**Kick-off: five-inch FPV racing quadcopter frame**

Our dealers' club racers build their own craft. They want a frame that survives gate strikes and can be mended at the field. We supply it with a camera and video antenna fitted, 1,000 a year. The buyer adds motors, boards and battery.

**It must carry**
- Four motors, 28 mm across, 36 g each with propeller and 16 N peak thrust. Each bolts to M3 holes on a 16 mm circle. The shaft clip is 7 mm across and hangs 2 mm below the seat.
- Propellers up to 130 mm, with tips at least 5 mm apart. Pitch and roll must feel alike.
- Boards up to 27 mm square, 40 g, on a 20 x 20 mm M3 pattern, and a 7 mm thick video transmitter on the same pattern.
- A 230 g six-cell battery in a 15 mm strap, pulling 30 N at full thrust.
- A camera 14 mm wide with an M2 thread in each side and a 12 mm lens barrel. The pilot sets its tilt from 40 to 50 degrees.
- A video antenna with a hexagonal head 8 mm across flats, and a receiver antenna with a 3 mm hub.

**Limits**
- 190 mm square without propellers, 80 mm high.
- 100 g with camera and antenna.

**Use**
- A 50 N knock at a motor, at the camera's front or on anything that stands up from the top must not end the race.
- A craft on its back must not lie flat, so that the pilot can flip it over with the motors.
- A broken motor support is replaced at the field without disturbing the boards.
- Grass and grit stay off the boards, yet motor leads get in.
- A chafed motor lead must not short through the structure it lies on.

## Design

**1. What sizes the frame**

Three cases matter: 16 N upwards at each motor, 50 N at a motor from any side, and 30 N from the battery. Ready to fly, the craft weighs 86.5 + 230 + 40 + 4 x 36 = 501 g, so lying on its back it loads whatever holds it up with only 5 N.

**2. Motors on a true square**

Like handling in pitch and roll asks for equal spacing. Propellers of 130 mm with a 5 mm gap need 135 mm between motors, or 191 mm on the diagonal. I take 195 mm, which gives 137.9 mm and a gap of 7.9 mm. A stretched X would open the gap fore and aft, but pitch and roll would then differ.

**3. Four loose arms, not one plate**

A one-piece frame has no joints, but one broken arm scraps it and every board must come off. So each arm is a separate piece, clamped between a 2 mm bottom plate and a 3 mm middle plate. The boards bolt to the middle plate alone, and stay put when an arm comes out.

**4. Laminate that insulates**

Motor leads lie along the arms. Carbon laminate is far stiffer, but it conducts. Plates, arms and guard bars are therefore phenolic laminate. The price is stiffness, which the check returns to.

The arms are 5 mm thick and about 6.5 mm wide at the waist.
- Thrust is worst 51.5 mm in from the motor, where the arm is 7.1 mm wide: 16 x 51.5 / (7.1 x 5² / 6) = 28 MPa.
- The side knock is worst 46 mm in, at 6.6 mm: 50 x 46 / (5 x 6.6² / 6) = 63 MPa.
- The same knock from above or below: 50 x 51.5 / (7.1 x 5² / 6) = 87 MPa.

All three lie below the roughly 100 MPa that such laminate bears in bending, the last by so little that it must be tested.

**5. One screw per arm, and a key to stop it turning**

Two screws per arm would hold it square, but need eight screws where this layout needs six. One M3 x 16 countersunk screw rises through bottom plate, arm and middle plate into an aluminium standoff. At 0.8 N m it pulls 0.8 / (0.2 x 0.003) = 1.3 kN. Thrust pries at the plates with only about 70 N: 16 x 85 / 20, from root end to plate edge.

A side knock is harder: 50 N x 71 mm = 3.6 N m about the screw. I estimate friction at 2.2 N m, still to be tested, so the arm would swing. The four roots therefore close round the two bosses of an aluminium limiter, with 0.03 mm of play. Two M3 x 12 screws pass through it into press nuts in the middle plate. The limiter is 4.95 mm thick, just under the arms, so those screws pinch the roots. Guard bars between front and rear roots share the blow.

**6. Battery below, electronics between, antennas on top**

On the top deck only about 31 mm is free between the fin and the antenna eyes, too short for a six-cell pack. The battery goes underneath, on a 2 mm rubber pad. Its strap crosses above the bottom plate, through a passage 17 x 2.2 mm cut under the limiter and guard bars. As a beam between the clamp screws, the bottom plate sees 30 x 52 / 4 / (19.8 x 2² / 6) = 30 MPa beside its windows.

The standoffs are 25 mm long. The M3 x 20 stack screws end 8 mm under the top plate, which leaves room for the 7 mm transmitter on the top plate's own 20 x 20 mm holes. Between the band's sides there is 29.6 mm for 27 mm boards.

**7. Soft parts take the knocks**

Camera mount, lens guard, fin and antenna holder are TPU. A rigid bracket would pass the blow on to the camera.
- **Camera mount.** Sleeves stretch over the front standoffs. Two M2 screws squeeze its cheeks, 13.8 mm apart, on to the 14 mm case, and friction holds the tilt. The case meets a bar at 35 degrees, and the lens guard meets the fin at 53.
- **Lens guard.** It stretches on to the barrel and stands 1.2 mm off the case. It rides on the cheeks' round noses, so a blow along the line of sight bypasses the case.
- **Fin.** It stands 30 mm above the deck, props up an overturned craft and folds aside when struck.
- **Antenna holder.** It grips the video antenna at 30 degrees, and holds the receiver antenna in two eyes.

Hexagonal sleeves on hexagonal standoffs also stop the standoffs turning when a clamp screw is undone.

**8. An elastic wall round the bay**

Rigid side walls would need a hole for each lead. An elastic fabric band, cut 17 mm short of its way round, grips sleeves and camera mount. Motor leads slip in under its lower edge. Above and below the boards the plates are closed: vents in the top plate and a lightening window 14 mm across in the middle plate would save only 1.0 g, and would let grit in.

**9. Leads**

The frame has no drive or supply of its own. The camera's 1.4 mm lead (5 V, 0.15 A) makes a bow that lets it tilt. That lead and the antenna's 1.1 mm coaxial lead end in free plugs in the bay.

**Making 1,000 a year**
- Plates, arms and guard bars: routed from sheet, so each is a flat outline with holes and shallow cuts. Inside corners are rounded for the cutter.
- Limiter: milled from 7075-T6, then anodised.
- Standoffs: 5 mm hexagon bar in 7075-T6, sawn, faced, drilled and tapped from both ends, then anodised.
- TPU parts: injection moulded. Camera mount and antenna holder draw along their sleeves, with slides for the cross holes.
- Band and patch: cut fabric, sewn. Pad: die cut from adhesive-backed sheet.
- Bought: camera, antenna, plugs, screws, press nuts and nylon stack nuts.
- Battery warning card: printed, and packed loose.

**Assembly**
1. Lay limiter, arms and guard bars on the bottom plate. Add the middle plate with its press nuts.
2. Fit the six countersunk screws and the standoffs. Hold each standoff in a socket and tighten crosswise to 0.8 N m.
3. Fit stack screws and nylon nuts.
4. Push on the camera in its mount, then the antenna holder.
5. Stretch on the band. Fit lens guard and video antenna.
6. Lower the top plate 7.2 mm ahead of its place and slide it back under the antenna eyes.
7. Fit the fin and top screws: the rear two to 0.6 N m, the front two one turn past seating, because they squeeze soft eyes.
8. Stick on the battery pad. Pack the frame with its battery warning card.

To change an arm, take off the battery, remove the arm's own screw and ease the nearer limiter screw. The arm then slides out along its diagonal.

**Check against the brief**

| Target | Verdict |
|---|---|
| Tip gap 5 mm | Met, 7.9 mm |
| Like pitch and roll | Met in motor spacing, 137.9 mm both ways; the lengthwise battery adds inertia in pitch, so the feel is to be tested in flight |
| 190 mm square, 80 mm high | Met, about 169 x 170 x 69 mm |
| 100 g | Met as modelled, 86.5 g; to be weighed again with glass-epoxy arms, foam and nut covers |
| Motor fit | Met: three of the four M3 holes, recess 8 x 2.5 mm |
| 16 N thrust | Met for strength: 28 MPa in the arm, and 70 N of prying against 1.3 kN of clamping; stiffness is still open |
| Boards and transmitter | Met, 29.6 mm wide and 8 mm high; the transmitter's own screws may stand out at most 1 mm below it, since the stack screws end there |
| Battery, 30 N | To be tested; the strap loads the plate's narrow flanks |
| Tilt 40 to 50 degrees | Met for range, 35 to 53; whether the soft cheeks keep the setting is to be tested |
| Antenna fits | To be tested; both rely on stretch |
| 50 N at a motor | Arm waist 63 MPa from the side, 87 MPa from above or below, against roughly 100 MPa; arm, root and limiter to be tested |
| 50 N at camera, fin, antennas | To be tested |
| Not flat on its back | Fin stands 30 mm high; how far it leans under 5 N is to be tested |
| Arm change | To be tested; a guard bar can slip while the arm is out |
| Grass and grit | Missed in part: the band covers the sides, and the plates have neither vents nor window over the boards, but the gaps round the camera and along the top plate's edges stay open. Before release, soft foam must fill them; its shape has still to be worked out, so that the camera can tilt, the top plate can slide and 27 mm boards fit. Whether boards and transmitter then stay cool is to be tested |
| Chafed lead | Met along arms and plates; the bare steel press nuts in the bay's floor still need insulating covers |

Weak spots:
- **Arm stiffness.** At full thrust an arm bends 16 x 65³ / (3 x 8,000 x 68) = 2.7 mm. With a 36 g motor that puts its first mode near 65 Hz, low enough to trouble the flight controller. This stays open: before release the arms must be cut in glass-epoxy laminate, which insulates too and is about twice as stiff, then weighed against the 100 g and flown.
- **Propeller to body.** A 130 mm propeller passes the band by 71.7 - 65 - 4.1 = 2.6 mm at rest. At full thrust the bending arm tilts the motor inwards by 1.5 x 2.7 / 65 = 0.06 rad, which takes 0.06 mm off for each millimetre that the propeller stands above the arm. Arms twice as stiff would halve this loss, and the gap must be measured under thrust.
- **Battery.** It lies underneath and takes hard landings. A crushed or pierced lithium pack can burn, so each frame ships with a printed card that warns the pilot to inspect the pack after every hard landing, and never to fly or charge one that is dented, torn or swollen.

The model still has phenolic arms, and lacks the foam and the press nuts' covers. It also leaves out the loose warning card.

design.py (build123d, millimetres) builds the pieces and their assembly, and ends with product, the parts list, where each made piece names the folder of its shop programs. Its other words: bodies: what moves as one, the first standing still; joins: how the copies of a body hold; joints: a tree, each at 0 in the pose drawn; holds_by: the pair that keeps a setting, or hand, or load; flexible: thin and springy; stops: copies that meet at the end of a range; cables: drawn only; order: each copy with the way it comes from, and how far; show: about six seconds of the product at work; bends: pressed aside as the other moves; carries: the load of its use; yearly: how many are made in a year; spec: the ratings, loads, sizes and flows of such a product; tools: tool points with their payload.

FILE: design.py
"""Five-inch FPV racing quadcopter frame, true X. The nose points to -Y, the left side to +X."""
import math

from build123d import *


# Layers, from the floor up
WHEELBASE = 195
PAD_T, BOTTOM_T, ARM_T, MIDDLE_T, STANDOFF_L, TOP_T = 2, 2, 5, 3, 25, 2
Z_ARM = PAD_T + BOTTOM_T
Z_MIDDLE = Z_ARM + ARM_T
Z_BAY = Z_MIDDLE + MIDDLE_T
Z_TOP = Z_BAY + STANDOFF_L
Z_DECK = Z_TOP + TOP_T
EDGE_BREAK = 0.3

# Screws and their patterns; those under the plates and in the bay
M3, M3_PITCH, M3_CORE, M3_CLOSE, M3_CLEAR, M3_MOUTH = 3, 0.5, 2.5, 3.1, 3.2, 3.4
M2, M2_PITCH, M2_CLEAR = 2, 0.4, 2.2
SUNK_HEAD_D, SUNK_HEAD_RIM = 6, 0.2  # DIN 7991 M3
SINK_D = 5.8  # takes under two thirds of the bottom plate; the heads stand a little proud, within the pad's height
Z_SUNK_HEAD = PAD_T - (SUNK_HEAD_D - SINK_D) / 2 - SUNK_HEAD_RIM
CLAMP_SCREW_L, LIMITER_SCREW_L, TOP_SCREW_L = 16, 12, 10
STACK_SCREW_L = 20  # leaves 8 under the top plate for the transmitter
PRESS_NUT_D, PRESS_NUT_H, PRESS_NUT_SHANK, PRESS_NUT_HOLE, PRESS_NUT_BITE = 6, 1.5, 1.5, 4.2, 0.08  # M3 broaching nut
POST_X, POST_Y = 11.5, 26
STACK = 20  # 20 x 20 M3 pattern of flight boards and video transmitters
KEY_Y = 17  # the limiter's two screws
POSTS = [(sx * POST_X, sy * POST_Y) for sy in (-1, 1) for sx in (1, -1)]
STACK_HOLES = [(sx * STACK / 2, sy * STACK / 2) for sy in (-1, 1) for sx in (1, -1)]
KEY_HOLES = [(0, -KEY_Y), (0, KEY_Y)]

# Outlines are lists of corners (x, y, radius). The arm's run along and across its diagonal.
ARM_ANGLE = 45
MOTOR_R = WHEELBASE / 2
MOTOR_CIRCLE, MOTOR_SCREWS = 16, (45, -45, -135)  # three of the four M3 of a 22xx motor
RECESS_D, RECESS_DEPTH = 8, 2.5  # room for the motor shaft's clip
ARM_BEAM = [(26.8, 15.7, 4), (46, 8.6, 70), (89.5, 4.6, 40), (106, 12.4, 1), (109, 11.5, 1), (110.2, 8.2, 1),
            (105.6, 0.3, 14), (109.5, -7.6, 1), (108.8, -10.6, 1), (106, -11.4, 1), (98, -7.1, 11), (90.1, -11, 3.2),
            (85.2, -3.4, 10), (68, 0.1, 100)]
SEAT_PLAY = 0.03  # of a root on the limiter, on a guard bar and on its neighbour
ARM_ROOT = [(8.3, 15, 2), (7.9, 12.3, 0.5), (5.5, 11.4, 0), (SEAT_PLAY, 18, 0), (SEAT_PLAY, 24, 0.5)]  # in the frame's axes

# Arm limiter and guard bars, in the arm layer
KEY_BOSS_R, KEY_WAIST, KEY_FILLET = 3.5, 3.6, 1.8
KEY_T = ARM_T - 0.05  # just under the arms, so that its two screws close the plates on their roots
KNUCKLE_X, KNUCKLE_Y, KNUCKLE_R = 4.6, 11.3, 2
BAR_ARCH = 0.5
STRAP_WAY, STRAP_WAY_H = 17, 2.2  # passage for a 15 mm battery strap

# Plates: the +X half, from nose to tail
BOTTOM_HALF = [(0, -20.5, 6), (6.2, -25.5, 6), (8.2, -31.3, 3.5), (14.5, -31.3, 3), (20.8, -23.8, 1.2), (14.7, -12, 35),
               (14.7, 12, 35), (20.8, 23.8, 1.2), (14.7, 31.5, 2), (14.7, 41.2, 1.5), (11.4, 39.4, 2), (8, 41.2, 1.5),
               (8, 32, 8), (4.5, 22.5, 5)]
HEAD_WAY_D = 6  # the stack screws' heads pass the bottom plate
WINDOW_X, WINDOW_W, WINDOW_L, WINDOW_R = 8.3, 4.8, 10, 1.5
MIDDLE_QUARTER = [(15.1, 13, 35), (19.9, 25.8, 1), (13.7, 32.4, 1.5), (0, 29.4, 30)]
EAR_W, EAR_R = 3.6, 3.5  # the top plate's ears, round its screws
EAR_IN, EAR_OUT, EAR_END = POST_X - EAR_W, POST_X + EAR_W, POST_Y + EAR_W
TOP_QUARTER = [(13.5, 0, 40), (14.4, 10.2, 3), (11.3, 13, 3), (11.6, 19, 9), (EAR_OUT, 24.5, EAR_R), (EAR_OUT, EAR_END, EAR_R)]
TOP_NOSE = [(0, -21, 8), (EAR_IN, -26.5, 2), (9.4, -EAR_END, 2)]  # notch that passes the camera as the plate slides forward
TOP_TAIL = [(EAR_IN, EAR_END, EAR_R), (EAR_IN, 24.7, 1.5), (4.5, 21.3, 1.5)]  # notch for the antenna holder

# Standoffs: hexagon bar for a 5 mm spanner, flats fore and aft
STANDOFF_FLATS, STANDOFF_FACE_D, STANDOFF_THREAD, THREAD_MOUTH = 5, 5.4, 10, 3.3
# The sleeves stretch on and keep the standoffs from turning; the top plate squeezes them end to end
SLEEVE_D, SLEEVE_FLATS, SLEEVE_L = 7.2, STANDOFF_FLATS - 0.1, STANDOFF_L + 0.3
LEAD_IN = 0.3  # the chamfer at the mouth of a soft socket

# Battery pad
PAD_QUARTER = [(3.4, 5, 6), (6.5, 13.8, 3), (13.4, 15, 2), (13.4, 21.5, 2), (4.6, 21.5, 1.5), (3.4, 12.8, 3)]

# Camera: 14 mm nano size, M2 in each side. Its own Z is the line of sight, from the pivot.
TILT, TILT_LOW, TILT_HIGH = 45, 35, 53
PIVOT_Y, PIVOT_Z = -30.5, 28
CAMERA_W, CAMERA_BACK, CAMERA_FRONT, CAMERA_THREAD = 14, -9, 3, 3.5  # the case
LENS_D, LENS_FACE, BEZEL_D, BEZEL_FLOOR_D, GLASS_D, BEZEL_DEPTH = 12, 11.1, 10.4, 5.6, 4.6, 0.8
PLUG_W, PLUG_H, PLUG_KEY, PLUG_GRIP, SOCKET_L = 5.5, 2.8, 1, 0.04, 2.5  # 1.25 mm three-way socket
GUARD_D, GUARD_RIM_D, GUARD_RIM_L, GUARD_LUG_R, GUARD_LUG_FLANK, GUARD_PROUD = 14.2, 15.2, 2.4, 8.5, (5.6, 9.8), 0.8
GUARD_SLOT_AT, GUARD_SLOT_L, GUARD_SLOT_W, GUARD_SLOT_DEPTH = 7.2, 4.4, 0.6, 0.8
GUARD_BORE = LENS_D - 0.2  # stretches on to the lens barrel
CHEEK_X, CHEEK_T, CHEEK_NOSE_R = CAMERA_W / 2 - 0.1, 1.6, 4.2  # the cheeks pinch the case, and the guard seats on their noses
CHEEK_OUT, CHEEK_TOP, CHEEK_BACK = CHEEK_X + CHEEK_T, Z_TOP - 0.3, -23.5
BIB_FRONT, BIB_TOP, BIB_FLOOR = -37.3, 22, Z_BAY + 1.6  # the bib carries the band's nose
BIB_ROOM = [(-35.3, BIB_TOP, 0), (-31.3, BIB_FLOOR, 1), (-POST_Y, BIB_FLOOR, 0), (-POST_Y, BIB_TOP, 0)]
CHEEK_SIDE = [(-31, Z_BAY, 0), (-35.5, BIB_TOP, 0), (-35.5, 27, 2), (-29.3, 33.3, 1), (-32.4, CHEEK_TOP, 0.6), (CHEEK_BACK, CHEEK_TOP, 1),
              (-16.8, 32.5, 1), (-16.8, 30.5, 1), (CHEEK_BACK, BIB_TOP, 3), (CHEEK_BACK, Z_BAY, 0)]  # behind the band
STOP_BAR, STOP_AT = 3.5, -8.5
DRIVER_WAY, CHEEK_SQUEEZE = 4.8, 0.2  # notches in the sleeves for the camera screws, and how far their heads sink in

# Fin. Rows: height over the top plate; y of front, ridge and back; half widths there
FIN_FOOT_T, FIN_EYE_D, FIN_EYE_H, FIN_SEAT_D, FIN_SEAT_Z = 3.2, 7.8, 3.8, 6.2, 2.9
FIN_SQUEEZE = M3_PITCH  # the top screws go one turn into the eyes, which are their spring washers
FIN_FOOT_HALF = [(2.2, -31.8, 0.5), (7, -29.2, 4), (POST_X, -29.2, 0), (POST_X, -22.4, 0), (6.4, -21.8, 2), (1.4, -16.4, 1)]
FIN_ROWS = [(3.2, -31.7, -21.6, -16.7, 2.1, 5.6, 1.3), (7, -30, -20.6, -16.9, 2, 4, 1), (13, -26.2, -18.6, -15.5, 2, 3.2, 1.2),
            (19, -21.1, -15.5, -12.7, 1.8, 2.6, 1.1), (25, -14.8, -10.8, -8.7, 1.5, 1.9, 0.9), (30, -8.2, -6, -4.9, 1, 1.2, 0.7)]
FIN_SCOOP = [(-30.6, 3.8, 0), (-25.6, 3.8, 0), (-24.6, 8, 8), (-21, 13, 4), (-21.6, 17.6, 0), (-25.2, 13, 20), (-29, 7, 10)]
FIN_SCOOP_DEPTH = 0.6
FIN_CORE_Y, FIN_CORE_D, FIN_CORE_TIP_D, FIN_CORE_H = -22.8, 4, 2, 9  # hollow under the blade
FIN_BLEND = [(FIN_FOOT_T, -31.4, -28.6, -22.3, 2, 7.8, 7.8), (5, -30.4, -27.5, -21.4, 1, 1.5, 3.6)]  # from the blade out to the eyes

# Video antenna and its holder; depths run down from the antenna's tip. The kit's antenna is fitted in the socket
ANTENNA_Y, ANTENNA_Z, ANTENNA_LEAN = 33.5, 49.2, 30
ANTENNA_FLATS, ANTENNA_HEAD_L, ANTENNA_STEM_D, ANTENNA_STEM_L = 8, 11, 2.6, 9
COLLAR_R, COLLAR_TOP, COLLAR_BOTTOM, COLLAR_CHAMFER, STEM_WAY_D = 7.8, 6.2, 12, 0.9, 3.4
SOCKET_FLATS = ANTENNA_FLATS - 0.3  # the collar stretches round the head
EYE_Y, EYE_Z, EYE_D, EYE_W, EYE_GAP, EYE_CHAMFER = 17.8, 43.5, 6.4, 3.8, 1.4, 0.5
EYE_BORE, EYE_MOUTH = 2.8, 3.8  # they stretch round the 3 mm hub of a receiver's T antenna
LEAD_WAY_Y = 22.9  # that antenna's lead passes a slit under the right eye, then lies in the gap, which runs down into the bay
EYE_WEB, EYE_WEB_W = [(19.6, 45.6, 0), (24.2, 46, 0), (22.6, 42, 0), (20, 41.6, 0)], 7.4
NECK_HALF = [(4.2, 21.7, 0), (7.5, 25, 0), (7.5, 29.1, 0)]
NECK_Z, BRIDGE_T, BRIDGE_SPRING_Z = 34, 2.4, 24

# Leads: both end in the open bay, in plugs that are free until the buyer fits a transmitter
COAX_D, COAX_PLUG_D, COAX_PLUG_H, COAX_PLUG_TAIL, COAX_PLUG_Y, COAX_PLUG_Z = 1.1, 2.4, 1.8, 4, 0, 29
LEAD_D, LEAD_PLUG_L, LEAD_PLUG_X, LEAD_PLUG_Y = 1.4, 4, -3, 9
LEAD_SLACK = (-1.5, -6, 19)  # the top of a bow that lets the camera tilt

# Dust band
BAND_T, PATCH_T, PATCH_W = 0.8, 0.5, 21
STITCH_L, STITCH_W, STITCH_H, STITCH_PITCH, STITCH_EDGE = 1.8, 0.5, 0.1, 2.6, 1.2
BAND_BITE = 0.3  # into the sleeves and the bib
BAND_R = SLEEVE_D / 2 - BAND_BITE
# The elastic is cut BAND_SHORT under its way round the bay and sewn with its ends butted, so it sits stretched by a tenth.
BAND_SHORT = 17  # it is drawn at its cut length, which leaves this gap under the patch
BAND_BOTTOM, BAND_TOP = 12.2, 35.7
BAND_TURN, BAND_LEAN, BAND_CHIN_Y, BAND_NOSE_R = 36, 28, -32.4, 5.5
BAND_FORM_TOP = Plane((0, -38, 33.5), z_dir=(0, -1, 1.2))  # ends the nose's panels just above the dip
BAND_DIP = [(-32, BAND_TOP, 14), (-38, 31.8, 6), (-44, 23.4, 0)]


def outline(corners):
    """A face through corners (x, y, radius)."""
    with BuildSketch(mode=Mode.PRIVATE) as sketch:
        Polygon(*[c[:2] for c in corners], align=None)
        for x, y, radius in corners:
            if radius:
                fillet(sketch.vertices().sort_by_distance((x, y, 0))[0], radius)
    face = sketch.face()
    return face if face.normal_at().Z > 0 else -face


def both_sides(half):
    """The corners of an outline that is symmetric about X = 0."""
    return half + [(-x, y, r) for x, y, r in reversed(half) if x]


def both_ends(quarter):
    """The +X half of an outline that is also symmetric about Y = 0."""
    return [(x, -y, r) for x, y, r in reversed(quarter) if y] + quarter


def on_arm(x, y):
    """A point of the frame in the rear left arm's own axes."""
    point = Vector(x, y).rotate(Axis.Z, -ARM_ANGLE)
    return point.X, point.Y


def camera_place(tilt):
    return Pos(0, PIVOT_Y, PIVOT_Z) * Rot(90 - tilt, 0, 0)


ANTENNA_PLACE = Pos(0, ANTENNA_Y, ANTENNA_Z) * Rot(-ANTENNA_LEAN, 0, 0)
MOTOR_HOLES = [(MOTOR_R + MOTOR_CIRCLE / 2 * math.cos(math.radians(a)), MOTOR_CIRCLE / 2 * math.sin(math.radians(a))) for a in MOTOR_SCREWS]
ON_BASE = (Align.CENTER, Align.CENTER, Align.MIN)
ON_TOP = (Align.CENTER, Align.CENTER, Align.MAX)
UPSIDE_DOWN = Rot(180, 0, 0)



def arm_outline():
    with BuildSketch(mode=Mode.PRIVATE) as sketch:
        add(outline(ARM_BEAM + [(*on_arm(x, y), r) for x, y, r in ARM_ROOT]))
        with Locations(on_arm(0, KEY_Y)):
            Circle(KEY_BOSS_R + SEAT_PLAY, mode=Mode.SUBTRACT)
        with Locations(on_arm(KNUCKLE_X, KNUCKLE_Y)):
            Circle(KNUCKLE_R + SEAT_PLAY, mode=Mode.SUBTRACT)
    return sketch.face()


def make_arm_a():
    """Rear left and front right."""
    with BuildPart() as arm:
        extrude(arm_outline(), ARM_T)
        chamfer(arm.faces().sort_by(Axis.Z)[-1].edges(), EDGE_BREAK)
        with Locations(Plane.XY.offset(ARM_T)):
            with Locations(*MOTOR_HOLES, on_arm(POST_X, POST_Y)):
                Hole(M3_CLOSE / 2)
            with Locations((MOTOR_R, 0)):
                Hole(RECESS_D / 2, RECESS_DEPTH)
    return arm.part


def make_arm_b():
    """Front left and rear right."""
    with BuildPart() as arm:
        add(make_arm_a())
        mirror(about=Plane.XZ, mode=Mode.REPLACE)
    return arm.part


def bottom_outline():
    return outline(both_sides(BOTTOM_HALF))


def bottom_windows():
    with BuildSketch(mode=Mode.PRIVATE) as sketch:
        with Locations((WINDOW_X, 0), (-WINDOW_X, 0)):
            RectangleRounded(WINDOW_W, WINDOW_L, WINDOW_R)
    return sketch.sketch


def make_bottom_plate():
    """Its arched flanks tie front and rear arms; two prongs at the tail lengthen the battery's bed."""
    with BuildPart() as plate:
        extrude(bottom_outline(), BOTTOM_T)
        chamfer(plate.faces().sort_by(Axis.Z)[0].edges(), EDGE_BREAK)
        extrude(bottom_windows(), BOTTOM_T, mode=Mode.SUBTRACT)
        with Locations(*STACK_HOLES):
            Hole(HEAD_WAY_D / 2)
        with Locations(*[Pos(x, y) * UPSIDE_DOWN for x, y in POSTS + KEY_HOLES]):
            CounterSinkHole(M3_CLEAR / 2, SINK_D / 2, counter_sink_angle=90)
    return plate.part


def middle_outline():
    return outline(both_sides(both_ends(MIDDLE_QUARTER)))


def make_middle_plate():
    """Closed under the boards, to keep grit off them."""
    with BuildPart() as plate:
        extrude(middle_outline(), MIDDLE_T)
        chamfer(plate.faces().sort_by(Axis.Z)[-1].edges(), EDGE_BREAK)
        with Locations(*POSTS, *STACK_HOLES):
            Hole(M3_CLOSE / 2)
        with Locations(*KEY_HOLES):
            Hole(PRESS_NUT_HOLE / 2)
    return plate.part


def top_outline():
    return outline(both_sides(TOP_NOSE + both_ends(TOP_QUARTER) + TOP_TAIL))


def make_top_plate():
    with BuildPart() as plate:
        extrude(top_outline(), TOP_T)
        chamfer(plate.faces().sort_by(Axis.Z)[-1].edges(), EDGE_BREAK)
        with Locations(*POSTS, *STACK_HOLES):
            Hole(M3_CLOSE / 2)
    return plate.part


def bar_outline():
    with BuildSketch(mode=Mode.PRIVATE) as sketch:
        SlotArc(Edge.make_three_point_arc((0, -KNUCKLE_Y), (-BAR_ARCH, 0), (0, KNUCKLE_Y)), 2 * KNUCKLE_R)
    return sketch.face()


def make_guard_bar():
    """A strut between the roots of a front and a rear arm, cut from their sheet. It shares a blow between them and bridges the strap."""
    with BuildPart() as bar:
        extrude(bar_outline(), ARM_T, dir=(0, 0, 1))
        Box(4 * KNUCKLE_R, STRAP_WAY, STRAP_WAY_H, align=ON_BASE, mode=Mode.SUBTRACT)
    return bar.part


# Aluminium pieces

def limiter_outline():
    with BuildSketch(mode=Mode.PRIVATE) as sketch:
        Rectangle(KEY_WAIST, 2 * KEY_Y)
        with Locations(*KEY_HOLES):
            Circle(KEY_BOSS_R)
        fillet([v for v in sketch.vertices() if abs(abs(v.X) - KEY_WAIST / 2) < 1e-6], KEY_FILLET)
    return sketch.face()


def make_arm_limiter():
    """The four roots close round its two bosses, which stop an arm that a blow swings about its screw."""
    with BuildPart() as limiter:
        extrude(limiter_outline(), KEY_T)
        chamfer(limiter.faces().sort_by(Axis.Z)[-1].edges(), EDGE_BREAK)
        Box(2 * KEY_BOSS_R, STRAP_WAY, STRAP_WAY_H, align=ON_BASE, mode=Mode.SUBTRACT)
        with Locations(*[Pos(x, y) * end for x, y in KEY_HOLES for end in (UPSIDE_DOWN, Pos(0, 0, KEY_T))]):
            CounterSinkHole(M3_CLOSE / 2, M3_MOUTH / 2, KEY_T, 90)
    return limiter.part


def make_standoff():
    """The nut of an arm's clamp screw. Only its corners are chamfered, which leaves it a broad face on the laminate."""
    face, cone = STANDOFF_FACE_D / 2, 1
    with BuildPart() as standoff:
        with BuildSketch():
            RegularPolygon(STANDOFF_FLATS / 2, 6, major_radius=False)
        extrude(amount=STANDOFF_L)
        with BuildSketch(Plane.XZ):
            Polygon((0, 0), (face, 0), (face + cone, cone), (face + cone, STANDOFF_L - cone), (face, STANDOFF_L), (0, STANDOFF_L), align=None)
        revolve(axis=Axis.Z, mode=Mode.INTERSECT)
        Hole(M3_CORE / 2)
        with Locations(UPSIDE_DOWN, Pos(0, 0, STANDOFF_L)):
            CounterSinkHole(M3 / 2, THREAD_MOUTH / 2, STANDOFF_THREAD, 90)
    return standoff.part



def sleeve_bores(posts):
    with BuildPart(mode=Mode.PRIVATE) as bore:
        with BuildSketch():
            RegularPolygon(SLEEVE_FLATS / 2 + LEAD_IN, 6, major_radius=False)
        extrude(amount=2 * LEAD_IN, taper=30)
        with BuildSketch():
            RegularPolygon(SLEEVE_FLATS / 2, 6, major_radius=False)
        extrude(amount=SLEEVE_L)
    return [Pos(x, y, Z_BAY) * bore.part for x, y in posts]


def make_camera_mount():
    """Two sleeves for the front standoffs, a bib behind the band's nose, and cheeks that the camera's screws squeeze against its case."""
    with BuildPart(mode=Mode.PRIVATE) as bib:
        add(band_core(BAND_BITE))
        with Locations((0, BIB_FRONT, Z_BAY)):
            Box(4 * POST_X, -POST_Y - BIB_FRONT, BIB_TOP - Z_BAY, align=(Align.CENTER, Align.MIN, Align.MIN), mode=Mode.INTERSECT)
        extrude(Plane.YZ * outline(BIB_ROOM), CHEEK_X, both=True, mode=Mode.SUBTRACT)
    with BuildPart() as mount:
        with BuildSketch(Plane.YZ.offset(CHEEK_X)):
            add(outline(CHEEK_SIDE))
            with Locations((PIVOT_Y, PIVOT_Z)):
                Circle(CHEEK_NOSE_R)
        extrude(amount=CHEEK_T)
        chamfer(mount.faces().sort_by(Axis.X)[0].edges().filter_by(lambda e: e.center().Z > BIB_TOP and e.center().Y < -POST_Y), LEAD_IN)
        with Locations((POST_X, -POST_Y, Z_BAY)):
            Cylinder(SLEEVE_D / 2, SLEEVE_L, align=ON_BASE)
        with BuildSketch(Plane.YZ.offset(CHEEK_OUT)):
            with Locations((-POST_Y - SLEEVE_FLATS / 2, PIVOT_Z)):
                Rectangle(DRIVER_WAY, DRIVER_WAY, align=(Align.MAX, Align.CENTER))
        extrude(amount=SLEEVE_D, mode=Mode.SUBTRACT)
        mirror(about=Plane.YZ)
        add(bib.part)
        with Locations(camera_place(TILT_LOW) * Pos(0, CAMERA_W / 2, STOP_AT)):  # the case lies against this bar at the lowest tilt
            Box(2 * CHEEK_X, STOP_BAR, STOP_BAR, align=(Align.CENTER, Align.MIN, Align.MIN))
        add(sleeve_bores(POSTS[:2]), mode=Mode.SUBTRACT)
        with Locations(Pos(0, PIVOT_Y, PIVOT_Z) * Rot(0, 90, 0)):
            Hole(M2_CLEAR / 2)
    return mount.part


def make_lens_guard():
    """A hood with a crash rim and two slotted lugs. It turns with the lens; its skirt stands off the case and passes a blow to the cheeks."""
    # Where the hood ends, a little proud of the lens
    face = LENS_FACE + GUARD_PROUD
    with BuildPart() as guard:
        with BuildSketch(Plane.XY.offset(CHEEK_NOSE_R)):
            Ellipse(CHEEK_OUT, GUARD_D / 2)
        with BuildSketch(Plane.XY.offset(face - GUARD_RIM_L)):
            Circle(GUARD_D / 2)
        loft()
        with BuildSketch(Plane.XY.offset(face)):
            Circle(GUARD_LUG_R)
            Ellipse(*GUARD_LUG_FLANK, mode=Mode.INTERSECT)
            Circle(GUARD_RIM_D / 2)
        extrude(amount=-GUARD_RIM_L)
        with BuildSketch(Plane.XY.offset(face)):
            with Locations((0, GUARD_SLOT_AT), (0, -GUARD_SLOT_AT)):
                SlotOverall(GUARD_SLOT_L, GUARD_SLOT_W)
        extrude(amount=-GUARD_SLOT_DEPTH, mode=Mode.SUBTRACT)
        with Locations(Pos(0, 0, CHEEK_NOSE_R) * UPSIDE_DOWN):
            CounterSinkHole(GUARD_BORE / 2, GUARD_BORE / 2 + LEAD_IN, counter_sink_angle=60)
    return guard.part


def fin_loft(rows, slimmer=0):
    with BuildPart(mode=Mode.PRIVATE) as blade:
        for z, front, ridge, back, *widths in rows:
            half = [(max(w - slimmer, 0.3), y, 0) for w, y in zip(widths, (front, ridge, back))]
            with BuildSketch(Plane.XY.offset(z)):
                add(outline(both_sides(half)))
        loft()
    return blade.part


def make_fin():
    """It props up an overturned craft, and folds aside in a crash."""
    with BuildPart(mode=Mode.PRIVATE) as scoops:
        extrude(Plane.YZ * outline(FIN_SCOOP), POST_X, both=True)
        add(fin_loft(FIN_ROWS, FIN_SCOOP_DEPTH), mode=Mode.SUBTRACT)
    with BuildPart() as fin:
        add(fin_loft(FIN_ROWS))
        add(scoops.part, mode=Mode.SUBTRACT)
        extrude(outline(both_sides(FIN_FOOT_HALF)), FIN_FOOT_T)
        add(fin_loft(FIN_BLEND))
        with Locations(*POSTS[:2]):
            Cylinder(FIN_EYE_D / 2, FIN_EYE_H, align=ON_BASE)
        with Locations(*[(x, y, FIN_EYE_H) for x, y in POSTS[:2]]):
            CounterBoreHole(M3_CLEAR / 2, FIN_SEAT_D / 2, FIN_EYE_H - FIN_SEAT_Z)
        with Locations((0, FIN_CORE_Y)):
            Cone(FIN_CORE_D / 2, FIN_CORE_TIP_D / 2, FIN_CORE_H, align=ON_BASE, mode=Mode.SUBTRACT)
        with Locations(Pos(0, 0, -Z_DECK) * camera_place(TILT_HIGH)):  # the lens guard meets this arch at the highest tilt
            Cylinder(GUARD_LUG_R, 2 * LENS_FACE, align=ON_BASE, mode=Mode.SUBTRACT)
    return fin.part


def make_antenna_holder():
    """Sleeves for the rear standoffs, a neck through the top plate's notch, the video antenna's collar, and two eyes."""
    axis, eye_end = Plane(ANTENNA_PLACE), EYE_GAP / 2 + EYE_W
    with BuildPart(mode=Mode.PRIVATE) as neck:
        extrude(Plane.XY.offset(NECK_Z) * outline(both_sides(NECK_HALF)), EYE_Z - NECK_Z)
        split(bisect_by=axis.offset(1 - COLLAR_BOTTOM), keep=Keep.BOTTOM)
    with BuildPart(mode=Mode.PRIVATE) as eyes:
        with Locations((0, EYE_Y, EYE_Z)):
            Cylinder(EYE_D / 2, 2 * eye_end, rotation=(0, 90, 0))
        chamfer(eyes.edges().filter_by(GeomType.CIRCLE), EYE_CHAMFER)
    with BuildPart() as holder:
        with BuildSketch(axis.offset(-COLLAR_BOTTOM)):
            RegularPolygon(COLLAR_R, 6)
        extrude(amount=COLLAR_BOTTOM - COLLAR_TOP)
        chamfer(holder.faces().sort_by(Axis(axis.origin, axis.z_dir))[-1].edges(), COLLAR_CHAMFER)
        add(neck.part)
        arch = [(0, NECK_Z, 0), (POST_X - STANDOFF_FLATS / 2, BRIDGE_SPRING_Z, 0), (POST_X, BRIDGE_SPRING_Z, 0), (POST_X, Z_TOP, 0)]
        extrude(Plane.XZ.offset(-POST_Y) * outline(both_sides(arch)), BRIDGE_T / 2, both=True)
        with Locations(*[(x, y, Z_BAY) for x, y in POSTS[2:]]):
            Cylinder(SLEEVE_D / 2, SLEEVE_L, align=ON_BASE)
        add(sleeve_bores(POSTS[2:]), mode=Mode.SUBTRACT)
        extrude(Plane.YZ * outline(EYE_WEB), EYE_WEB_W / 2, both=True)
        add(eyes.part)
        with Locations(*[Pos(0, EYE_Y, EYE_Z) * Rot(0, a, 0) * Pos(0, 0, eye_end) for a in (90, -90)]):
            CounterSinkHole(EYE_BORE / 2, EYE_MOUTH / 2, eye_end, 60)
        with Locations((0, LEAD_WAY_Y, EYE_Z)):
            Box(EYE_GAP, 2 * EYE_D, 2 * STANDOFF_L, align=(Align.CENTER, Align.MAX, Align.CENTER), mode=Mode.SUBTRACT)
        with Locations((0, EYE_Y, EYE_Z)):
            Box(eye_end, EYE_GAP, EYE_D, align=(Align.MAX, Align.CENTER, Align.MAX), mode=Mode.SUBTRACT)
        with BuildSketch(axis):
            RegularPolygon(SOCKET_FLATS / 2, 6, major_radius=False, rotation=30)
        extrude(amount=-ANTENNA_HEAD_L, mode=Mode.SUBTRACT)
        with BuildSketch(axis.offset(-COLLAR_TOP)):
            RegularPolygon(SOCKET_FLATS / 2 + LEAD_IN, 6, major_radius=False, rotation=30)
        extrude(amount=-2 * LEAD_IN, taper=45, mode=Mode.SUBTRACT)
        with Locations(ANTENNA_PLACE):
            Hole(STEM_WAY_D / 2, COLLAR_BOTTOM)
        with BuildSketch(axis.offset(-COLLAR_BOTTOM)):  # under the collar the stem's way is open to the tail, so that the core draws
            SlotCenterPoint((0, COLLAR_R / 2), (0, 0), STEM_WAY_D)
        extrude(amount=-ANTENNA_STEM_L, mode=Mode.SUBTRACT)
    return holder.part


# Cloth and rubber

def band_dip():
    """The band's side view: its upper edge dips under the lens."""
    return outline([(2 * POST_Y, BAND_BOTTOM, 0), (2 * POST_Y, BAND_TOP, 0), *BAND_DIP, (BAND_DIP[-1][0], BAND_BOTTOM, 0)])


def band_core(out):
    """The room inside the band, grown by out."""
    r, turn, lean = BAND_R + out, math.radians(BAND_TURN), math.radians(BAND_LEAN)
    shoulder = -POST_Y - r * math.tan(turn / 2)
    plan = [(0, shoulder - (POST_X + r) / math.tan(turn), 0), (POST_X + r, shoulder, r), (POST_X + r, POST_Y + r, r)]
    normal = Vector(0, -math.cos(lean), -math.sin(lean))
    with BuildPart(mode=Mode.PRIVATE) as core:
        extrude(Plane.XY.offset(BAND_BOTTOM - 1) * outline(both_sides(plan)), BAND_TOP - BAND_BOTTOM + 2)
        split(bisect_by=Plane(Vector(0, BAND_CHIN_Y, BAND_BOTTOM) + normal * out, z_dir=normal), keep=Keep.BOTTOM)
        split(bisect_by=BAND_FORM_TOP, keep=Keep.BOTTOM)
        front = next(f for f in core.faces() if (f.normal_at() - normal).length < 1e-6)
        fillet(front.edges().filter_by(lambda e: abs(e.center().X) > 1), BAND_NOSE_R + out)
    return core.part


def make_dust_band():
    """Elastic webbing; its ends are drawn together at the tail and sewn under the patch."""
    with BuildPart() as band:
        add(band_core(BAND_T))
        add(band_core(0), mode=Mode.SUBTRACT)
        extrude(Plane.YZ * band_dip(), 2 * POST_X, both=True, mode=Mode.INTERSECT)
        with Locations((0, POST_Y, BAND_BOTTOM)):
            Box(BAND_SHORT, 2 * SLEEVE_D, 2 * BAND_TOP, mode=Mode.SUBTRACT)
    return band.part


def make_band_patch():
    """The stitches round its edge are drawn with it"""
    height = BAND_TOP - BAND_BOTTOM
    across, upright = PATCH_W - 2 * STITCH_EDGE, height - 2 * STITCH_EDGE
    with BuildPart() as patch:
        with BuildSketch():
            RectangleRounded(PATCH_W, height, 0.5)
        extrude(amount=PATCH_T)
        with BuildSketch(Plane.XY.offset(PATCH_T)):
            with GridLocations(STITCH_PITCH, upright, int(across / STITCH_PITCH), 2):
                SlotOverall(STITCH_L, STITCH_W)
            with GridLocations(across, STITCH_PITCH, 2, int(upright / STITCH_PITCH)):
                SlotOverall(STITCH_L, STITCH_W, rotation=90)
        extrude(amount=STITCH_H)
    return patch.part


def pad_corners():
    return both_sides(both_ends(PAD_QUARTER))


def make_battery_pad():
    with BuildPart() as pad:
        extrude(outline(pad_corners()), PAD_T)
    return pad.part


# Bought parts

def plug_section(width):
    with BuildSketch(mode=Mode.PRIVATE) as sketch:
        Rectangle(width, PLUG_H)
        Rectangle(PLUG_KEY, PLUG_H / 2 + PLUG_KEY / 2, align=(Align.CENTER, Align.MIN))
    return sketch.sketch


def make_camera():
    with BuildPart() as camera:
        with BuildSketch(Plane.XY.offset(CAMERA_BACK)):
            RectangleRounded(CAMERA_W, CAMERA_W, 1.5)
        extrude(amount=CAMERA_FRONT - CAMERA_BACK)
        Cylinder(LENS_D / 2, LENS_FACE, align=ON_BASE)
        chamfer(camera.edges().sort_by(Axis.Z)[-1], 0.4)
        with Locations((0, 0, LENS_FACE)):
            CounterSinkHole(BEZEL_FLOOR_D / 2, BEZEL_D / 2, BEZEL_DEPTH, 150)
        extrude(Plane.XY.offset(CAMERA_BACK) * plug_section(PLUG_W - PLUG_GRIP), SOCKET_L, mode=Mode.SUBTRACT)
        with Locations(*[Rot(0, a, 0) * Pos(0, 0, CAMERA_W / 2) for a in (90, -90)]):
            Hole(M2 / 2, CAMERA_THREAD)
    return camera.part


def make_camera_glass():
    with BuildPart() as glass:
        with BuildSketch(Plane.XZ):
            with BuildLine():
                Polyline((0, BEZEL_DEPTH), (0, 0), (GLASS_D / 2, 0))
                TangentArc((0, BEZEL_DEPTH), (GLASS_D / 2, 0), tangent=(1, 0))
            make_face()
        revolve(axis=Axis.Z)
    return glass.part


def make_video_antenna():
    with BuildPart() as antenna:
        with BuildSketch():
            RegularPolygon(ANTENNA_FLATS / 2, 6, major_radius=False, rotation=30)
        extrude(amount=-ANTENNA_HEAD_L)
        chamfer(antenna.faces().filter_by(Plane.XY).edges(), 0.4)
        Cylinder(ANTENNA_STEM_D / 2, ANTENNA_HEAD_L + ANTENNA_STEM_L, align=ON_TOP)
    return antenna.part


def make_antenna_plug():
    """U.FL, with its crimp tail."""
    with BuildPart() as plug:
        Cylinder(COAX_PLUG_D / 2, COAX_PLUG_H, align=ON_BASE)
        Box(COAX_PLUG_H, COAX_PLUG_TAIL, COAX_PLUG_H, align=(Align.CENTER, Align.MIN, Align.MIN))
    return plug.part


def make_camera_plug():
    """1.25 mm three-way housing, keyed by a rib; the lead leaves at +Z."""
    with BuildPart() as plug:
        extrude(plug_section(PLUG_W), LEAD_PLUG_L)
    return plug.part


def make_button_screw(length):
    """ISO 7380 M3."""
    with BuildPart() as screw:
        with BuildSketch(Plane.XZ):
            with BuildLine():
                Polyline((1.3, 1.65), (0, 1.65), (0, -length), (1.15, -length), (M3 / 2, 0.35 - length), (M3 / 2, 0), (2.85, 0), (2.85, 0.25))
                RadiusArc((1.3, 1.65), (2.85, 0.25), 3.2)
            make_face()
        revolve(axis=Axis.Z)
        with BuildSketch(Plane.XY.offset(1.65)):
            RegularPolygon(1, 6, major_radius=False)
        extrude(amount=-1.1, mode=Mode.SUBTRACT)
    return screw.part


def make_countersunk_screw(length):
    """DIN 7991 M3."""
    head = SUNK_HEAD_RIM + (SUNK_HEAD_D - M3) / 2
    with BuildPart() as screw:
        with BuildSketch(Plane.XZ):
            Polygon((0, 0), (0, -length), (1.2, -length), (M3 / 2, 0.3 - length), (M3 / 2, -head), (SUNK_HEAD_D / 2, -SUNK_HEAD_RIM),
                    (SUNK_HEAD_D / 2, 0), align=None)
        revolve(axis=Axis.Z)
        with BuildSketch():
            RegularPolygon(1, 6, major_radius=False)
        extrude(amount=-1.2, mode=Mode.SUBTRACT)
    return screw.part


def make_camera_screw():
    """ISO 7045 M2 x 4."""
    with BuildPart() as screw:
        Cylinder(2, 1.6, align=ON_BASE)
        fillet(screw.edges().sort_by(Axis.Z)[-1], 0.9)
        Cylinder(M2 / 2, 4, align=ON_TOP)
        chamfer(screw.edges().sort_by(Axis.Z)[0], 0.24)
        with BuildSketch(Plane.XY.offset(1.6)):
            Rectangle(2, 0.5)
            Rectangle(0.5, 2)
        extrude(amount=-1, mode=Mode.SUBTRACT)
    return screw.part


def make_press_nut():
    """M3 broaching nut; its knurled shank points to -Z."""
    with BuildPart() as nut:
        Cylinder((PRESS_NUT_HOLE + PRESS_NUT_BITE) / 2, PRESS_NUT_SHANK, align=ON_TOP)
        Cylinder(PRESS_NUT_D / 2, PRESS_NUT_H, align=ON_BASE)
        chamfer(nut.edges().filter_by(GeomType.CIRCLE).filter_by(lambda e: abs(e.center().Z) > 1), EDGE_BREAK)
        Hole(M3 / 2)
    return nut.part


def make_stack_nut():
    """ISO 4032 M3, in nylon."""
    with BuildPart() as nut:
        with BuildSketch():
            RegularPolygon(2.75, 6, major_radius=False)
        extrude(amount=2.4)
        with BuildSketch(Plane.XZ):
            Polygon((M3 / 2, 0), (2.75, 0), (3.3, 0.35), (3.3, 2.05), (2.75, 2.4), (M3 / 2, 2.4), align=None)
        revolve(axis=Axis.Z, mode=Mode.INTERSECT)
    return nut.part

if __name__ == "__main__":
    arm_a, arm_b, guard_bar, standoff = make_arm_a(), make_arm_b(), make_guard_bar(), make_standoff()
    clamp_screw, limiter_screw = make_countersunk_screw(CLAMP_SCREW_L), make_countersunk_screw(LIMITER_SCREW_L)
    stack_screw, top_screw = make_button_screw(STACK_SCREW_L), make_button_screw(TOP_SCREW_L)
    press_nut, stack_nut, camera_screw, camera_plug = make_press_nut(), make_stack_nut(), make_camera_screw(), make_camera_plug()
    camera = camera_place(TILT)
    assembly = Compound(children=[
        Pos(0, 0, PAD_T) * make_bottom_plate(),  # Bottom plate-1
        *[Pos(0, 0, Z_ARM) * Rot(0, 0, ARM_ANGLE + a) * arm_a for a in (0, 180)],  # Arm A
        *[Pos(0, 0, Z_ARM) * Rot(0, 0, a - ARM_ANGLE) * arm_b for a in (0, 180)],  # Arm B
        Pos(0, 0, Z_ARM) * make_arm_limiter(),  # Arm limiter-1
        *[Rot(0, 0, a) * Pos(KNUCKLE_X, 0, Z_ARM) * guard_bar for a in (0, 180)],  # Guard bar
        Pos(0, 0, Z_MIDDLE) * make_middle_plate(),  # Middle plate-1
        *[Pos(x, y, Z_BAY) * press_nut for x, y in KEY_HOLES],  # Press nut
        *[Pos(x, y, Z_SUNK_HEAD) * UPSIDE_DOWN * clamp_screw for x, y in POSTS],  # Clamp screw
        *[Pos(x, y, Z_SUNK_HEAD) * UPSIDE_DOWN * limiter_screw for x, y in KEY_HOLES],  # Limiter screw
        *[Pos(x, y, Z_MIDDLE) * UPSIDE_DOWN * stack_screw for x, y in STACK_HOLES],  # Stack screw
        *[Pos(x, y, Z_BAY) * stack_nut for x, y in STACK_HOLES],  # Stack nut
        *[Pos(x, y, Z_BAY) * standoff for x, y in POSTS],  # Standoff
        make_camera_mount(),  # Camera mount-1
        camera * make_camera(),  # Camera-1
        camera * Pos(0, 0, LENS_FACE - BEZEL_DEPTH) * make_camera_glass(),  # Camera glass-1
        camera * make_lens_guard(),  # Lens guard-1
        *[camera * Rot(0, a, 0) * Pos(0, 0, CHEEK_OUT - CHEEK_SQUEEZE) * camera_screw for a in (90, -90)],  # Camera screw
        camera * Pos(0, 0, CAMERA_BACK + SOCKET_L) * Rot(0, 180, 0) * camera_plug,  # Camera plug-1
        Pos(LEAD_PLUG_X, LEAD_PLUG_Y + LEAD_PLUG_L, Z_BAY + PLUG_H / 2) * Rot(90, 0, 0) * camera_plug,  # Camera plug-2
        make_antenna_holder(),  # Antenna holder-1
        Pos(0, COAX_PLUG_Y, COAX_PLUG_Z) * make_antenna_plug(),  # Antenna plug-1
        ANTENNA_PLACE * make_video_antenna(),  # Video antenna-1
        make_dust_band(),  # Dust band-1
        Pos(0, POST_Y + BAND_R + BAND_T, (BAND_BOTTOM + BAND_TOP) / 2) * Rot(-90, 0, 0) * make_band_patch(),  # Band patch-1
        Pos(0, 0, Z_TOP) * make_top_plate(),  # Top plate-1
        Pos(0, 0, Z_DECK) * make_fin(),  # Fin-1
        *[Pos(x, y, Z_DECK + (FIN_SEAT_Z - FIN_SQUEEZE) * (y < 0)) * top_screw for x, y in POSTS],  # Top screw
        make_battery_pad(),  # Battery pad-1
    ])


def copies(name, count):
    return [f"{name}-{k + 1}" for k in range(count)]


def thread(d, pitch, start, end, male=False):
    return {"male": male, "d": d, "pitch": pitch, "from": start, "to": end}


def carbon(folder):
    return {"folder": folder, "material": "phenolic laminate", "finish": "#48484b plastic"}


def soft(folder):
    return {"folder": folder, "material": "TPU", "finish": "#1d1d20 plastic"}


def sunk_screw(length):
    return {"bought": f"DIN 7991 M3x{length} countersunk socket screw with thread lock patch", "material": "steel", "finish": "blackened steel",
            "threads": [thread(M3, M3_PITCH, [0, 0, -BOTTOM_T], [0, 0, -length], male=True)]}


UP, DOWN = [0, 0, 1], [0, 0, -1]
SIGHT = [0, -math.cos(math.radians(TILT)), math.sin(math.radians(TILT))]
ANTENNA_AXIS = [0, math.sin(math.radians(ANTENNA_LEAN)), math.cos(math.radians(ANTENNA_LEAN))]
MOTOR_THRUST, KNOCK, BATTERY_PULL = 16, 50, 30  # newtons: a 2207 motor's peak on a five-inch propeller; a knock; the battery at full thrust
MOTOR_SEATS = [(arm, list(Vector(MOTOR_R, 0, Z_MIDDLE).rotate(Axis.Z, angle))) for arm, angle in
               (("Arm A-1", ARM_ANGLE), ("Arm A-2", ARM_ANGLE + 180), ("Arm B-1", -ARM_ANGLE), ("Arm B-2", 180 - ARM_ANGLE))]
FIN_TIP = [0, FIN_ROWS[-1][2], Z_DECK + FIN_ROWS[-1][0] - 1]
DECK_PATH = [[0, 0, 0.8], [0, -7.2, 0], [0, 0, 20]]
CAMERA = "FPV camera, 14 mm nano, 5 V 0.15 A"

product = {
    "name": "Five-inch FPV racing quadcopter frame",
    "yearly": 1000,
    "pieces": {
        "Bottom plate": carbon("bottom_plate"),
        "Middle plate": carbon("middle_plate"),
        "Top plate": carbon("top_plate"),
        "Arm A": carbon("arm_a"),
        "Arm B": carbon("arm_b"),
        "Guard bar": carbon("guard_bar"),
        "Arm limiter": {"folder": "arm_limiter", "material": "aluminium 7075-T6", "finish": "black anodised aluminium"},
        "Standoff": {"folder": "standoff", "material": "aluminium 7075-T6", "finish": "black anodised aluminium",
                     "threads": [thread(M3, M3_PITCH, [0, 0, 0], [0, 0, STANDOFF_THREAD]),
                                 thread(M3, M3_PITCH, [0, 0, STANDOFF_L], [0, 0, STANDOFF_L - STANDOFF_THREAD])]},
        "Camera mount": soft("camera_mount"),
        "Lens guard": soft("lens_guard"),
        "Fin": soft("fin"),
        "Antenna holder": soft("antenna_holder"),
        "Dust band": {"folder": "dust_band", "material": "fabric", "finish": "#241a1b fabric", "flexible": True},
        "Band patch": {"folder": "band_patch", "material": "fabric", "finish": "#202022 fabric"},
        "Battery pad": {"folder": "battery_pad", "material": "rubber", "finish": "black rubber"},  # self-adhesive grip sheet
        "Camera": {"bought": CAMERA, "material": "ABS", "finish": "black plastic", "grams": 4,
                   "threads": [thread(M2, M2_PITCH, [s * CAMERA_W / 2, 0, 0], [s * (CAMERA_W / 2 - CAMERA_THREAD), 0, 0]) for s in (1, -1)]},
        "Camera glass": {"bought": CAMERA, "material": "glass", "finish": "#46545a plastic"},
        "Video antenna": {"bought": "5.8 GHz RHCP video antenna, 45 mm, U.FL", "material": "ABS", "finish": "#2b2b2e plastic", "grams": 1.5},
        "Antenna plug": {"bought": "U.FL coaxial plug on the antenna's lead", "material": "brass", "finish": "gold"},
        "Camera plug": {"bought": "1.25 mm three-way plug on the camera's lead", "material": "PA6", "finish": "white plastic"},
        "Clamp screw": sunk_screw(CLAMP_SCREW_L),
        "Limiter screw": sunk_screw(LIMITER_SCREW_L),
        "Press nut": {"bought": "M3 broaching press nut with knurled shank, for laminate", "material": "steel", "finish": "zinc steel",
                      "threads": [thread(M3, M3_PITCH, [0, 0, PRESS_NUT_H], [0, 0, -PRESS_NUT_SHANK])]},
        "Stack screw": {"bought": f"ISO7380 M3x{STACK_SCREW_L}"},
        "Top screw": {"bought": f"ISO7380 M3x{TOP_SCREW_L} with thread lock patch", "finish": "stainless steel"},
        "Camera screw": {"bought": "ISO7045 M2x4 with nylon patch"},  # it locks again after each setting, and spares the case's ABS
        "Stack nut": {"bought": "ISO4032 M3", "material": "PA6", "finish": "black plastic", "grams": 0.05},
    },
    "bodies": {"frame": ["Bottom plate-1"], "camera": ["Camera-1", "Camera glass-1", "Lens guard-1", "Camera plug-1", *copies("Camera screw", 2)]},
    "joins": [
        ["Camera plug-1", "Camera-1", "press"],  # it holds by its own friction latch and pulls out by hand
        *[[nut, "Middle plate-1", "press"] for nut in copies("Press nut", 2)],
        # The soft mounts are stretched over what they hold
        *[[mount, post, "press"] for mount, post in zip(2 * ["Camera mount-1"] + 2 * ["Antenna holder-1"], copies("Standoff", 4))],
        ["Lens guard-1", "Camera-1", "press"],
        ["Video antenna-1", "Antenna holder-1", "press"],
        ["Band patch-1", "Dust band-1", "sew"],
        ["Battery pad-1", "Bottom plate-1", "glue"],
    ],
    # The tilt is set with the band pushed down and the two screws eased; drawn tight, they squeeze the cheeks against the case.
    "joints": [{"name": "camera tilt", "type": "hinge", "on": "frame", "moves": "camera", "at": [0, PIVOT_Y, PIVOT_Z], "axis": [-1, 0, 0],
                "range": [TILT_LOW - TILT, TILT_HIGH - TILT], "holds_by": ["Camera-1", "Camera mount-1"]}],
    "stops": [{"joint": "camera tilt", "at": TILT_LOW - TILT, "between": ["Camera-1", "Camera mount-1"]},
              {"joint": "camera tilt", "at": TILT_HIGH - TILT, "between": ["Lens guard-1", "Fin-1"]}],
    "bends": [["Dust band-1", "Lens guard-1"]],
    "cables": [
        {"d": LEAD_D, "finish": "black rubber", "through": [
            ["camera", list((camera_place(TILT) * Pos(0, 0, CAMERA_BACK + SOCKET_L - LEAD_PLUG_L)).position), [-v for v in SIGHT]],
            ["frame", list(LEAD_SLACK), [0, 1, 0]],
            ["frame", [LEAD_PLUG_X, LEAD_PLUG_Y, Z_BAY + PLUG_H / 2], [0, 1, 0]]]},
        {"d": COAX_D, "finish": "black rubber", "through": [
            ["frame", list((ANTENNA_PLACE * Pos(0, 0, -ANTENNA_HEAD_L - ANTENNA_STEM_L)).position), [-v for v in ANTENNA_AXIS]],
            ["frame", [0, COAX_PLUG_Y + COAX_PLUG_TAIL, COAX_PLUG_Z + COAX_PLUG_H / 2], [0, -1, 0]]]},
    ],
    "order": [
        {"put": ["Bottom plate-1"]},
        {"put": ["Arm limiter-1"], "from": UP, "travel": 15},
        *[{"put": [arm], "from": UP, "travel": 15} for arm, _ in MOTOR_SEATS],
        {"put": copies("Guard bar", 2), "from": UP, "travel": 15},
        {"group": "middle", "steps": [
            {"put": ["Middle plate-1"]},
            {"put": copies("Press nut", 2), "from": UP, "travel": 10}]},
        {"put": ["@middle"], "from": UP, "travel": 15},
        {"put": copies("Limiter screw", 2), "from": DOWN, "travel": 15},
        {"put": copies("Clamp screw", 4), "from": DOWN, "travel": 20},
        {"put": copies("Standoff", 4), "from": UP, "travel": 15},  # a socket holds each while the six screws below go crosswise to 0.8 N m
        {"put": copies("Stack screw", 4), "from": DOWN, "travel": 35},
        {"put": copies("Stack nut", 4), "from": UP, "travel": 25},
        {"group": "camera", "steps": [
            {"put": ["Camera mount-1"]},
            {"put": ["Camera-1", "Camera glass-1"], "from": SIGHT, "travel": 25},
            {"put": ["Camera plug-1"], "from": [-v for v in SIGHT], "travel": 10},
            {"put": ["Camera screw-1"], "from": [1, 0, 0], "travel": 15},  # half a turn past seating
            {"put": ["Camera screw-2"], "from": [-1, 0, 0], "travel": 15}]},
        {"put": ["@camera"], "from": UP, "travel": 35},
        {"put": ["Antenna holder-1"], "from": UP, "travel": 35},
        {"group": "band", "steps": [
            {"put": ["Dust band-1"]},
            {"put": ["Band patch-1"], "from": [0, 1, 0], "travel": 10}]},  # sewn over the butted ends
        {"put": ["@band"], "from": UP, "travel": 40},  # hooked under the lens, then drawn back over the collar and down the sleeves
        {"put": ["Lens guard-1"], "from": SIGHT, "travel": 15},
        {"put": ["Video antenna-1"], "from": ANTENNA_AXIS, "travel": 25},
        {"put": ["Camera plug-2", "Antenna plug-1"], "from": UP, "travel": 35},  # each comes on its lead, with camera and antenna
        {"put": ["Top plate-1"], "path": DECK_PATH},  # it slides back under the eyes, and comes off with antenna and band in place
        {"put": ["Fin-1"], "from": UP, "travel": 15},
        {"put": copies("Top screw", 4), "from": UP, "travel": 15},  # the rear two to 0.6 N m; the front two by angle, one turn past seating
        {"put": ["Battery pad-1"], "from": DOWN, "travel": 10},
    ],
    "show": [{"move": {"camera tilt": TILT_LOW - TILT}, "seconds": 2}, {"move": {"camera tilt": TILT_HIGH - TILT}, "seconds": 2.5},
             {"move": {"camera tilt": 0}, "seconds": 1.5}],
    "spec": {"grams": 86.5,
             "mates": [["Top plate-1", "holes 20"], ["Middle plate-1", "holes 20"], ["Arm A-1", "PCD 16"], ["Arm B-1", "PCD 16"]],
             "loads": [*[{"on": arm, "newtons": MOTOR_THRUST, "way": UP, "at": seat} for arm, seat in MOTOR_SEATS],
                       {"on": "Arm A-1", "newtons": KNOCK, "way": [-1, 1, 0], "at": MOTOR_SEATS[0][1]},
                       {"on": "Fin-1", "newtons": KNOCK, "way": [1, 0, 0], "at": FIN_TIP},
                       {"on": "Antenna holder-1", "newtons": KNOCK, "way": [0, 1, 0], "at": [0, EYE_Y, EYE_Z + EYE_D / 2]},
                       {"on": "Lens guard-1", "newtons": KNOCK, "way": [-v for v in SIGHT],
                        "at": list((camera_place(TILT) * Pos(GUARD_D / 2, 0, LENS_FACE + GUARD_PROUD)).position)}]},
    "carries": [{"on": ["Bottom plate-1"], "newtons": BATTERY_PULL}],
    "tools": [{"on": "Battery pad-1", "at": [0, 0, 0], "payload_kg": 0.23},  # a six-cell pack
              {"on": "Middle plate-1", "at": [0, 0, Z_BAY], "payload_kg": 0.04},  # the boards
              *[{"on": arm, "at": seat, "payload_kg": 0.036} for arm, seat in MOTOR_SEATS]],  # a motor with its propeller
}
